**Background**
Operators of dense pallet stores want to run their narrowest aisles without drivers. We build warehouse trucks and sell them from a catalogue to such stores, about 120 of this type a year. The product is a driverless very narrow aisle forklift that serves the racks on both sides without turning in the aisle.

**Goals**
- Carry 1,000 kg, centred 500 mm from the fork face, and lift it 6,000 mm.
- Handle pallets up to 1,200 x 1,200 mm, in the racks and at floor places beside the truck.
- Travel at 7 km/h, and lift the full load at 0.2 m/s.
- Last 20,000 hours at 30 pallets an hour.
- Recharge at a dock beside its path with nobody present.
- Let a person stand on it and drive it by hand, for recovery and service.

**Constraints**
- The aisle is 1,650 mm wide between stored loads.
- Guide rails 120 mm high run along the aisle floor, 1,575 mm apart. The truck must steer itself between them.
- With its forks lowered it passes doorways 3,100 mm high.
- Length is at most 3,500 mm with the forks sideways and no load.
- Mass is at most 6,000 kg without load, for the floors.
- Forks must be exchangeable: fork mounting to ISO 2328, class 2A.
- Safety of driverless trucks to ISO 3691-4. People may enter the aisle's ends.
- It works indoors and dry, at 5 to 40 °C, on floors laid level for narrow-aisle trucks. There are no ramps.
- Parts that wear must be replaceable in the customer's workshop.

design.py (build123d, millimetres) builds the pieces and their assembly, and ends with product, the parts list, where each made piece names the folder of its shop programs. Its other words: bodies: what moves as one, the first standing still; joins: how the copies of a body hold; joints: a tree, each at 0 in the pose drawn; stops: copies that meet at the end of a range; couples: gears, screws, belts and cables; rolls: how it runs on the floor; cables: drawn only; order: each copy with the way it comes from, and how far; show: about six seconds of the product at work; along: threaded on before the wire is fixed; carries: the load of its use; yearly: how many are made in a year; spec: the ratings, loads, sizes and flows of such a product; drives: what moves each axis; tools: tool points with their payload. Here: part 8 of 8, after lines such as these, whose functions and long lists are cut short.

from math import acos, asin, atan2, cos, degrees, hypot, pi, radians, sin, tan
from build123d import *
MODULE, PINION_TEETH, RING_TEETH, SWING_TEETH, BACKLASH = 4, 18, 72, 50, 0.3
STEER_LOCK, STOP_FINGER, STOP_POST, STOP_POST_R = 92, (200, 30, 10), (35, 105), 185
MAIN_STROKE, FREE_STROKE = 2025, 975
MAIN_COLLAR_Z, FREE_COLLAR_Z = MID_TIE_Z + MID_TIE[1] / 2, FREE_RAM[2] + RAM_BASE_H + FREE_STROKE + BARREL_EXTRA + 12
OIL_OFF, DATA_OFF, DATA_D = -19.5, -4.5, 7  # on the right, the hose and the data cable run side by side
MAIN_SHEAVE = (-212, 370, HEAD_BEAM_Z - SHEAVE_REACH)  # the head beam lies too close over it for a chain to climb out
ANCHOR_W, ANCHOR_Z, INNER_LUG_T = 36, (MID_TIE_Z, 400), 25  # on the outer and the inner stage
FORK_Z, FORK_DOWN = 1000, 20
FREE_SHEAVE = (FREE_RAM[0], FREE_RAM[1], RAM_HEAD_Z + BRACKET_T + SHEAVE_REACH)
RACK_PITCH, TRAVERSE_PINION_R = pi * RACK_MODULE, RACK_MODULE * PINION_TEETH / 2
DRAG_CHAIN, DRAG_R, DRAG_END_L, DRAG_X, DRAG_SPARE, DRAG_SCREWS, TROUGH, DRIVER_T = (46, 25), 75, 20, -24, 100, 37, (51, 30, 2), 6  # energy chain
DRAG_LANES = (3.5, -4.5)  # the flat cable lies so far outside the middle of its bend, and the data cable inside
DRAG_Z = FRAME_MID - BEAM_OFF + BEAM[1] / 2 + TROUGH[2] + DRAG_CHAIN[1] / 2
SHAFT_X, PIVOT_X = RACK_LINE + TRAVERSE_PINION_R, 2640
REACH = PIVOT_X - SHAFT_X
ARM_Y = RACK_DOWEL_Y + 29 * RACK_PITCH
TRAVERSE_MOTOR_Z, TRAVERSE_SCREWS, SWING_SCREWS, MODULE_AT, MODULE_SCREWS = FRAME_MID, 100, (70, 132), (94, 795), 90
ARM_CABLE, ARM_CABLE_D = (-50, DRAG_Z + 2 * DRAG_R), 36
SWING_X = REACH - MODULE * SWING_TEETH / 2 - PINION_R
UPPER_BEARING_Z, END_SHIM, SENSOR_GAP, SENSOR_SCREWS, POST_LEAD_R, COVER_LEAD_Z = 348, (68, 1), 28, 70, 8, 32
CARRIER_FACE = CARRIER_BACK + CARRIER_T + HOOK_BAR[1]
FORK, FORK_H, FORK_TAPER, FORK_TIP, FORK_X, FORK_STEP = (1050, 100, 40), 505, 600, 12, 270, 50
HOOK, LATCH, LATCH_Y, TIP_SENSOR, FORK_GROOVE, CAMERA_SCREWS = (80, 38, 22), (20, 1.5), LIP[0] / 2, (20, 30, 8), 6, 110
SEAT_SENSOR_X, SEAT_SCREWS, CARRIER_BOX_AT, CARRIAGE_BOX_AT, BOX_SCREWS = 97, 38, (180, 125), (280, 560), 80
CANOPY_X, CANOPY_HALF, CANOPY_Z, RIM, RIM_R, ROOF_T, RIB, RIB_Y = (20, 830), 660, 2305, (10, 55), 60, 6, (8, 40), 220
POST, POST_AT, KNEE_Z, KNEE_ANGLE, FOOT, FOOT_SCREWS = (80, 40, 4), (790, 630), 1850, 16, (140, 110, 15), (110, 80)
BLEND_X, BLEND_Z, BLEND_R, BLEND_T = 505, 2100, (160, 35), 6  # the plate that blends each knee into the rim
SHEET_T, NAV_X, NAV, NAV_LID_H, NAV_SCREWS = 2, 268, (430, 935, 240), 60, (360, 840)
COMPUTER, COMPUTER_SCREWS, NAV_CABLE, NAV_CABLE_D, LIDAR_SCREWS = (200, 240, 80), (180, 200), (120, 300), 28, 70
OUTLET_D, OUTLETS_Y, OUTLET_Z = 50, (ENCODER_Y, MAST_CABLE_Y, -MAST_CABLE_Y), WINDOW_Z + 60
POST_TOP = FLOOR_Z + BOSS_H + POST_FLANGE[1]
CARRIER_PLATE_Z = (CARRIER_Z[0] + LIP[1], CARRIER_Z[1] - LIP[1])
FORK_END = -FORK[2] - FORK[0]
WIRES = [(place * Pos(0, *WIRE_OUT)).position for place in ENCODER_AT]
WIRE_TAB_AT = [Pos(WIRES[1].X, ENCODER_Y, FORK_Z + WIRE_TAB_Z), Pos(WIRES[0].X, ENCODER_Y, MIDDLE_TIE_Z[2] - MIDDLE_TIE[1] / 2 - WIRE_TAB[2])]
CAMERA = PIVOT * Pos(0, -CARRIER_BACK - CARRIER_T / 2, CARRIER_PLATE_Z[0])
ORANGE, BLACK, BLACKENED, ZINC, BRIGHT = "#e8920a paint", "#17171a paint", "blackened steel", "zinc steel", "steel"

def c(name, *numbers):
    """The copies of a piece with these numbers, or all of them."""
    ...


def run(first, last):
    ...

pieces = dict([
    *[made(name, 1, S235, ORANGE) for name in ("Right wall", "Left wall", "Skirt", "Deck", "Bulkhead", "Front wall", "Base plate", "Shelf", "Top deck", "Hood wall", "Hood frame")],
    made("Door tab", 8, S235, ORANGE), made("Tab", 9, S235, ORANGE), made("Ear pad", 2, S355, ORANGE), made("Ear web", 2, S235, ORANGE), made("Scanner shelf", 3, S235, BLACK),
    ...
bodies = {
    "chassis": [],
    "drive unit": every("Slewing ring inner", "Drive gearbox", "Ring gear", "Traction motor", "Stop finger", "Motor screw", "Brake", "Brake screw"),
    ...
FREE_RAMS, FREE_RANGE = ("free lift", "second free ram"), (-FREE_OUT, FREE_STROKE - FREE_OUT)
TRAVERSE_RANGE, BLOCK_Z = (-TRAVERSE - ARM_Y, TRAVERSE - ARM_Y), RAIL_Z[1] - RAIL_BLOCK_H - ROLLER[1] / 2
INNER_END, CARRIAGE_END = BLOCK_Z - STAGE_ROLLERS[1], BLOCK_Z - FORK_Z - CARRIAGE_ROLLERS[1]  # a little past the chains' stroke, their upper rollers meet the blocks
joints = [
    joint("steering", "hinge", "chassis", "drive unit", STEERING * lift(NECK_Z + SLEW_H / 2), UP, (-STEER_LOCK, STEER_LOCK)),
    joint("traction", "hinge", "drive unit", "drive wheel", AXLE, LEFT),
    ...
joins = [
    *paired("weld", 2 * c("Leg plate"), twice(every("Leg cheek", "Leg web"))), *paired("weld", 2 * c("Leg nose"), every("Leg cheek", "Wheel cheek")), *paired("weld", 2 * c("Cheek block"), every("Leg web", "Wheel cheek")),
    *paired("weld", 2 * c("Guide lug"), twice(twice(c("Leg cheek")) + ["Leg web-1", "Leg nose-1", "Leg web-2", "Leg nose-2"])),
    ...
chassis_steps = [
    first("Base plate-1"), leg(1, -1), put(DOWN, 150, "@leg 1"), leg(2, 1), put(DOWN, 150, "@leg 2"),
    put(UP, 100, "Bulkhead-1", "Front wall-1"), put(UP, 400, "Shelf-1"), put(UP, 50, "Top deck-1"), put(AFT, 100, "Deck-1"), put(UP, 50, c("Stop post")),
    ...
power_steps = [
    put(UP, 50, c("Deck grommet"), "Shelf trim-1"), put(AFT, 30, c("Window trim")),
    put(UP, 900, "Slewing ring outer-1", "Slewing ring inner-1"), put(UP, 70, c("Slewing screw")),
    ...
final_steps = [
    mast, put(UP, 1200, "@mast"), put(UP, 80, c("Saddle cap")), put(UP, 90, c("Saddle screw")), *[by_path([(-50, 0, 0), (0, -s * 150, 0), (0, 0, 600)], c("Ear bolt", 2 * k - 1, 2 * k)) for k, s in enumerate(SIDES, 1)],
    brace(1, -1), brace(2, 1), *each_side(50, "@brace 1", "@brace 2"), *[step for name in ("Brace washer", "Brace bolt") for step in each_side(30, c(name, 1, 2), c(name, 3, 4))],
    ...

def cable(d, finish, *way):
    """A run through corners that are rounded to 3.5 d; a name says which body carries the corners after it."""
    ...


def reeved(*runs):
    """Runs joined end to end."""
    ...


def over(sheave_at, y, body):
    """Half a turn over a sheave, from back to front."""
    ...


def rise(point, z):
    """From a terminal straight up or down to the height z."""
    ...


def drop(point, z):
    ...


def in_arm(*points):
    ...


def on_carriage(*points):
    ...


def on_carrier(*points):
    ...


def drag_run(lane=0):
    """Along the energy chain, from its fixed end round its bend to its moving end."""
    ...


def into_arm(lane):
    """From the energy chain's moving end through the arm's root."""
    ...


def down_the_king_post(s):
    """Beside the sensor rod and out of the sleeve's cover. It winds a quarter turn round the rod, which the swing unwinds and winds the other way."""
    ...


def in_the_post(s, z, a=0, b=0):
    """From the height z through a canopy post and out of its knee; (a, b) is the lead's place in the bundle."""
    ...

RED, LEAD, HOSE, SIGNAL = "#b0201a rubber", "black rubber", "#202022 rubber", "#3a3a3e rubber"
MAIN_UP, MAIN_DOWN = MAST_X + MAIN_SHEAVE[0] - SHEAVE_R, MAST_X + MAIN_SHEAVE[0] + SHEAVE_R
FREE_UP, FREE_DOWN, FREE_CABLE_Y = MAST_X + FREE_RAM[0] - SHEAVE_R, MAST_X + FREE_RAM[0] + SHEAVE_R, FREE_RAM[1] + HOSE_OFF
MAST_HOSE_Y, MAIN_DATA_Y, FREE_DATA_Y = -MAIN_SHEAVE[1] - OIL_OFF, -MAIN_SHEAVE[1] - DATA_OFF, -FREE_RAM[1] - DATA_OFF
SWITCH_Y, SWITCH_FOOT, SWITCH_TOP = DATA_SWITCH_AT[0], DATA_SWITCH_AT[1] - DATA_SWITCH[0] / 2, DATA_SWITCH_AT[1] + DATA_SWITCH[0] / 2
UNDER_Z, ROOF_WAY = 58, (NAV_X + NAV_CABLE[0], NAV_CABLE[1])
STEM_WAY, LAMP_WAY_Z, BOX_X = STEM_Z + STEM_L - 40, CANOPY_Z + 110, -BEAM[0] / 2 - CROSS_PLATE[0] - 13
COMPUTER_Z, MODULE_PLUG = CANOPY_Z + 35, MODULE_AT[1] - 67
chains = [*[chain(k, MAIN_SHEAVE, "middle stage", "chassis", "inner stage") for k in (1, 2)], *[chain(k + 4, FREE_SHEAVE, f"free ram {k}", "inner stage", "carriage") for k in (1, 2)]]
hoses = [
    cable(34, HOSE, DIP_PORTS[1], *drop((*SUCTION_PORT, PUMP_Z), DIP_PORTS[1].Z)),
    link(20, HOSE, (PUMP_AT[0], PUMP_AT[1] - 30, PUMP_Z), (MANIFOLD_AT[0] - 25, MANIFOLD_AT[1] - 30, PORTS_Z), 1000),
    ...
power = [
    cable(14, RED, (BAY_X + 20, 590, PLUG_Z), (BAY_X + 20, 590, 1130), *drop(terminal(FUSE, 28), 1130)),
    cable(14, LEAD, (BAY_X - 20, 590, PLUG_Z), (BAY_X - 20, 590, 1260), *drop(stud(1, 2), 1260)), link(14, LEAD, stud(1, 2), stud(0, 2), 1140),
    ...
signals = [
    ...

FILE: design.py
    cable(5, SIGNAL, "arm", *in_arm((MODULE_AT[0] - 15, 60, MODULE_PLUG), (MODULE_AT[0] - 15, 60, 545), (SWING_X - 60, 30, 548), (REACH - 60, 0, 548), (REACH - 45, 0, POST_TOP + SENSOR_GAP + 10), (REACH - 18, 0, POST_TOP + SENSOR_GAP + 10))),
    cable(5, SIGNAL, "arm", *in_arm((MODULE_AT[0] - 28, 60, MODULE_PLUG), (MODULE_AT[0] - 28, 60, 535), (SWING_X - 60, 10, 540)), *down_the_king_post(1),
          *on_carrier((POST_LEAD_R, -110, COVER_LEAD_Z), *drop((CARRIER_BOX_AT[0] - 24, -110, CARRIER_BOX_AT[1] - 20), 45))),
    cable(4, SIGNAL, "fork carrier", *on_carrier(*rise((CARRIER_BOX_AT[0], -114, CARRIER_BOX_AT[1] - 20), 65), (SEAT_SENSOR_X + 12, -135, 65))),
    reeved(cable(6, SIGNAL, "carriage", *on_carriage(*rise((BOX_X - 10, SWITCH_Y + 15, SWITCH_FOOT), 440), (BOX_X - 10, -180, 440), *[(DRAG_X, y, DRAG_Z - DRAG_LANES[1]) for y in (-180, -DRAG_SPARE - 40)])),
           drag_run(DRAG_LANES[1]),
           cable(6, SIGNAL, "arm", *in_arm(*into_arm(DRAG_LANES[1]), (SWING_X - 80, ARM_CABLE[0], 542)), *down_the_king_post(-1), (CAMERA * Pos(-POST_LEAD_R, 22, COVER_LEAD_Z - CARRIER_PLATE_Z[0])).position)),  # the pallet camera
    reeved(cable(DATA_D, LEAD, (NAV_X + 60, -COMPUTER[1] / 2, COMPUTER_Z + 15), (NAV_X + 60, -200, COMPUTER_Z + 15), *rise((ROOF_WAY[0], -ROOF_WAY[1], COMPUTER_Z + 15), CANOPY_Z - 40),
                 (BLEND_X, -POST_AT[1], CANOPY_Z - 40), *in_the_post(-1, OUTLET_Z)[::-1], (POST_AT[0], MAIN_DATA_Y, OUTLET_Z), (MAIN_UP, MAIN_DATA_Y, OUTLET_Z), (MAIN_UP, MAIN_DATA_Y, ANCHOR_Z[0] + 20)),
           over(MAIN_SHEAVE, MAIN_DATA_Y, "middle stage"),
           cable(DATA_D, LEAD, "inner stage", (MAIN_DOWN, MAIN_DATA_Y, 520), (MAIN_DOWN, MAIN_DATA_Y, UNDER_Z), (FREE_UP - 20, MAIN_DATA_Y, UNDER_Z), (FREE_UP, FREE_DATA_Y, UNDER_Z), (FREE_UP, FREE_DATA_Y, FREE_COLLAR_Z + 20)),
           over(FREE_SHEAVE, FREE_DATA_Y, "free ram 1"),
           cable(DATA_D, LEAD, "carriage", (FREE_DOWN, FREE_DATA_Y, FORK_Z + 320), (FREE_DOWN, FREE_DATA_Y, FORK_Z + 190), *on_carriage(*drop((BOX_X - 10, SWITCH_Y - 15, SWITCH_FOOT), 190)))),  # from the computer to the Ethernet switch
    *[cable(4, SIGNAL, "fork carrier", *on_carrier(*rise((CARRIER_BOX_AT[0] + 18 + 6 * s, -114, CARRIER_BOX_AT[1] - 20), 75), *loop, (s * FORK_X, -120, 20), *[(s * FORK_X, y - CARRIER_FACE, z + FORK_GROOVE / 2) for y, z in (
        (0, 0), (FORK_END + FORK_TAPER, 0), (FORK_END + TIP_SENSOR[1], FORK[2] - FORK_TIP))])) for s, loop in ((-1, [(100, -95, 75), (-90, -95, 75), (-170, -100, 20)]), (1, []))],
]
draw_wires = [cable(1, BRIGHT, WIRES[0], "middle stage", WIRE_TAB_AT[1].position), cable(1, BRIGHT, "inner stage", WIRES[1], "carriage", WIRE_TAB_AT[0].position)]  # drawn out 2,300 and 2,050 at most
cables = chains + hoses + power + signals + draw_wires

product = {
    "name": "Driverless three-way stacker for very narrow aisles, 1 t",
    "yearly": 120,
    "pieces": pieces,
    "bodies": bodies,
    "joins": joins,
    "joints": joints,
    "stops": [
        {"joint": "main lift", "at": 0, "between": ["Piston-1", "Ram base-1"]}, {"joint": "main lift", "at": MAIN_STROKE, "between": ["Piston-1", "Gland-1"]},
        *[{"joint": name, "at": end, "between": [f"Piston-{k}", f"{stop}-{k}"]} for k, name in enumerate(FREE_RAMS, 3) for end, stop in zip(FREE_RANGE, ("Ram base", "Gland"))],
        {"joint": "inner lift", "at": INNER_END, "between": ["Mast roller-6", "Roller block-3"]}, {"joint": "carriage", "at": CARRIAGE_END, "between": ["Mast roller-10", "Stop block-1"]},
        *[{"joint": name, "at": end, "between": [moving, stop]} for name, moving, ends, stops in (
            ("traverse", "Arm plate-1", TRAVERSE_RANGE, c("Buffer", 1, 3)), ("fork swing", "Carrier plate-1", (0, 180), c("Swing buffer")),
            ("steering", "Stop finger-1", (-STEER_LOCK, STEER_LOCK), c("Stop post"))) for end, stop in zip(ends, stops)],
    ],
    "couples": [
        {"follows": "steering pinion", "drive": "steering", "ratio": -RING_TEETH / PINION_TEETH, "between": ["Pinion-1", "Ring gear-1"]},
        {"follows": "inner lift", "drive": "main lift", "ratio": 1, "cable": True},  # the first three "cable" couples are leaf chains, whose sheaves turn with them
        {"follows": "carriage", "drive": "free lift", "ratio": 2, "cable": True},
        {"follows": "second free ram", "drive": "carriage", "ratio": 0.5, "cable": True},  # it is pushed by the same oil as the first, and its chain keeps it in step
        {"follows": "pinion shaft", "drive": "traverse", "ratio": degrees(1 / TRAVERSE_PINION_R), "between": ["Traverse pinion-1", "Rack-1"]},
        {"follows": "energy chain", "drive": "traverse", "ratio": 0.5, "cable": True},
        {"follows": "swing pinion", "drive": "fork swing", "ratio": -SWING_TEETH / PINION_TEETH, "between": ["Pinion-2", "Swing sleeve-1"]},
    ],
    "drives": [
        {"joint": "traction", "by": ["Drive gearbox-1", "Drive hub-1"], "rated": 350, "peak": 900, "speed": 770, "brake": True},  # the traction motor and its brake turn the hub through this gearbox
        {"joint": "steering", "by": ["Steering servo-1", "Steering output-1"], "rated": 520, "peak": 1000, "speed": 56},
        {"joint": "main lift", "by": ["Main cylinder barrel-1", "Piston-1"], "rated": 62000, "peak": 79000, "speed": 125, "brake": True},  # two rams at 110 bar, relief at 140; one is named, and the brake is a holding valve
        {"joint": "free lift", "by": ["Free cylinder barrel-1", "Piston-3"], "rated": 62000, "peak": 79000, "speed": 125, "brake": True},  # likewise
        {"joint": "traverse", "by": ["Traverse servo-1", "Traverse output-1"], "rated": 3100, "peak": 7000, "speed": 250, "brake": True},
        {"joint": "fork swing", "by": ["Swing servo-1", "Swing output-1"], "rated": 900, "peak": 1400, "speed": 30, "brake": True},
    ],
    "tools": [{"on": "Fork-1", "at": [PIVOT_X, ARM_Y - CARRIER_FACE - FORK[2] - 500, FORK_Z + FORK[2]], "payload_kg": 1000}],  # the load lies on both forks, on a pallet of 1,200 x 1,200 at most
    "rolls": {"along": [1, 0, 0], "driven_by": "traction",
              "wheels": [["traction", "Drive wheel-1"], *[[f"load wheel {k}", f"Load tyre-{k}"] for k in run(1, 4)], *[[f"castor wheel {k}", f"Castor wheel-{k}"] for k in (1, 2)]]},
    "cables": cables,
    "order": chassis_steps + power_steps + final_steps,
    "show": [
        {"move": {"steering": 20}, "seconds": 0.4}, {"move": {"steering": 0}, "seconds": 0.4},
        {"move": {"traction": 300, "free lift": FREE_RANGE[1]}, "seconds": 1.2}, {"move": {"main lift": 1100}, "seconds": 1.2},
        {"move": {"traverse": TRAVERSE_RANGE[0]}, "seconds": 1}, {"move": {"main lift": 1160}, "seconds": 0.4}, {"move": {"traverse": 0}, "seconds": 1},
        {"move": {"main lift": 0}, "seconds": 1}, {"move": {"free lift": 0, "traverse": TRAVERSE_RANGE[0], "fork swing": 180}, "seconds": 1.8},
    ],
    "carries": [{"on": ["Fork-1", "Fork-2"], "newtons": 9810}],
    "spec": {
        "grams": 4400000,
        "volts": 48,
        "loads": [{"in": barrel, "bar": 140} for barrel in ("Main cylinder barrel-1", "Free cylinder barrel-1")],
    },
}
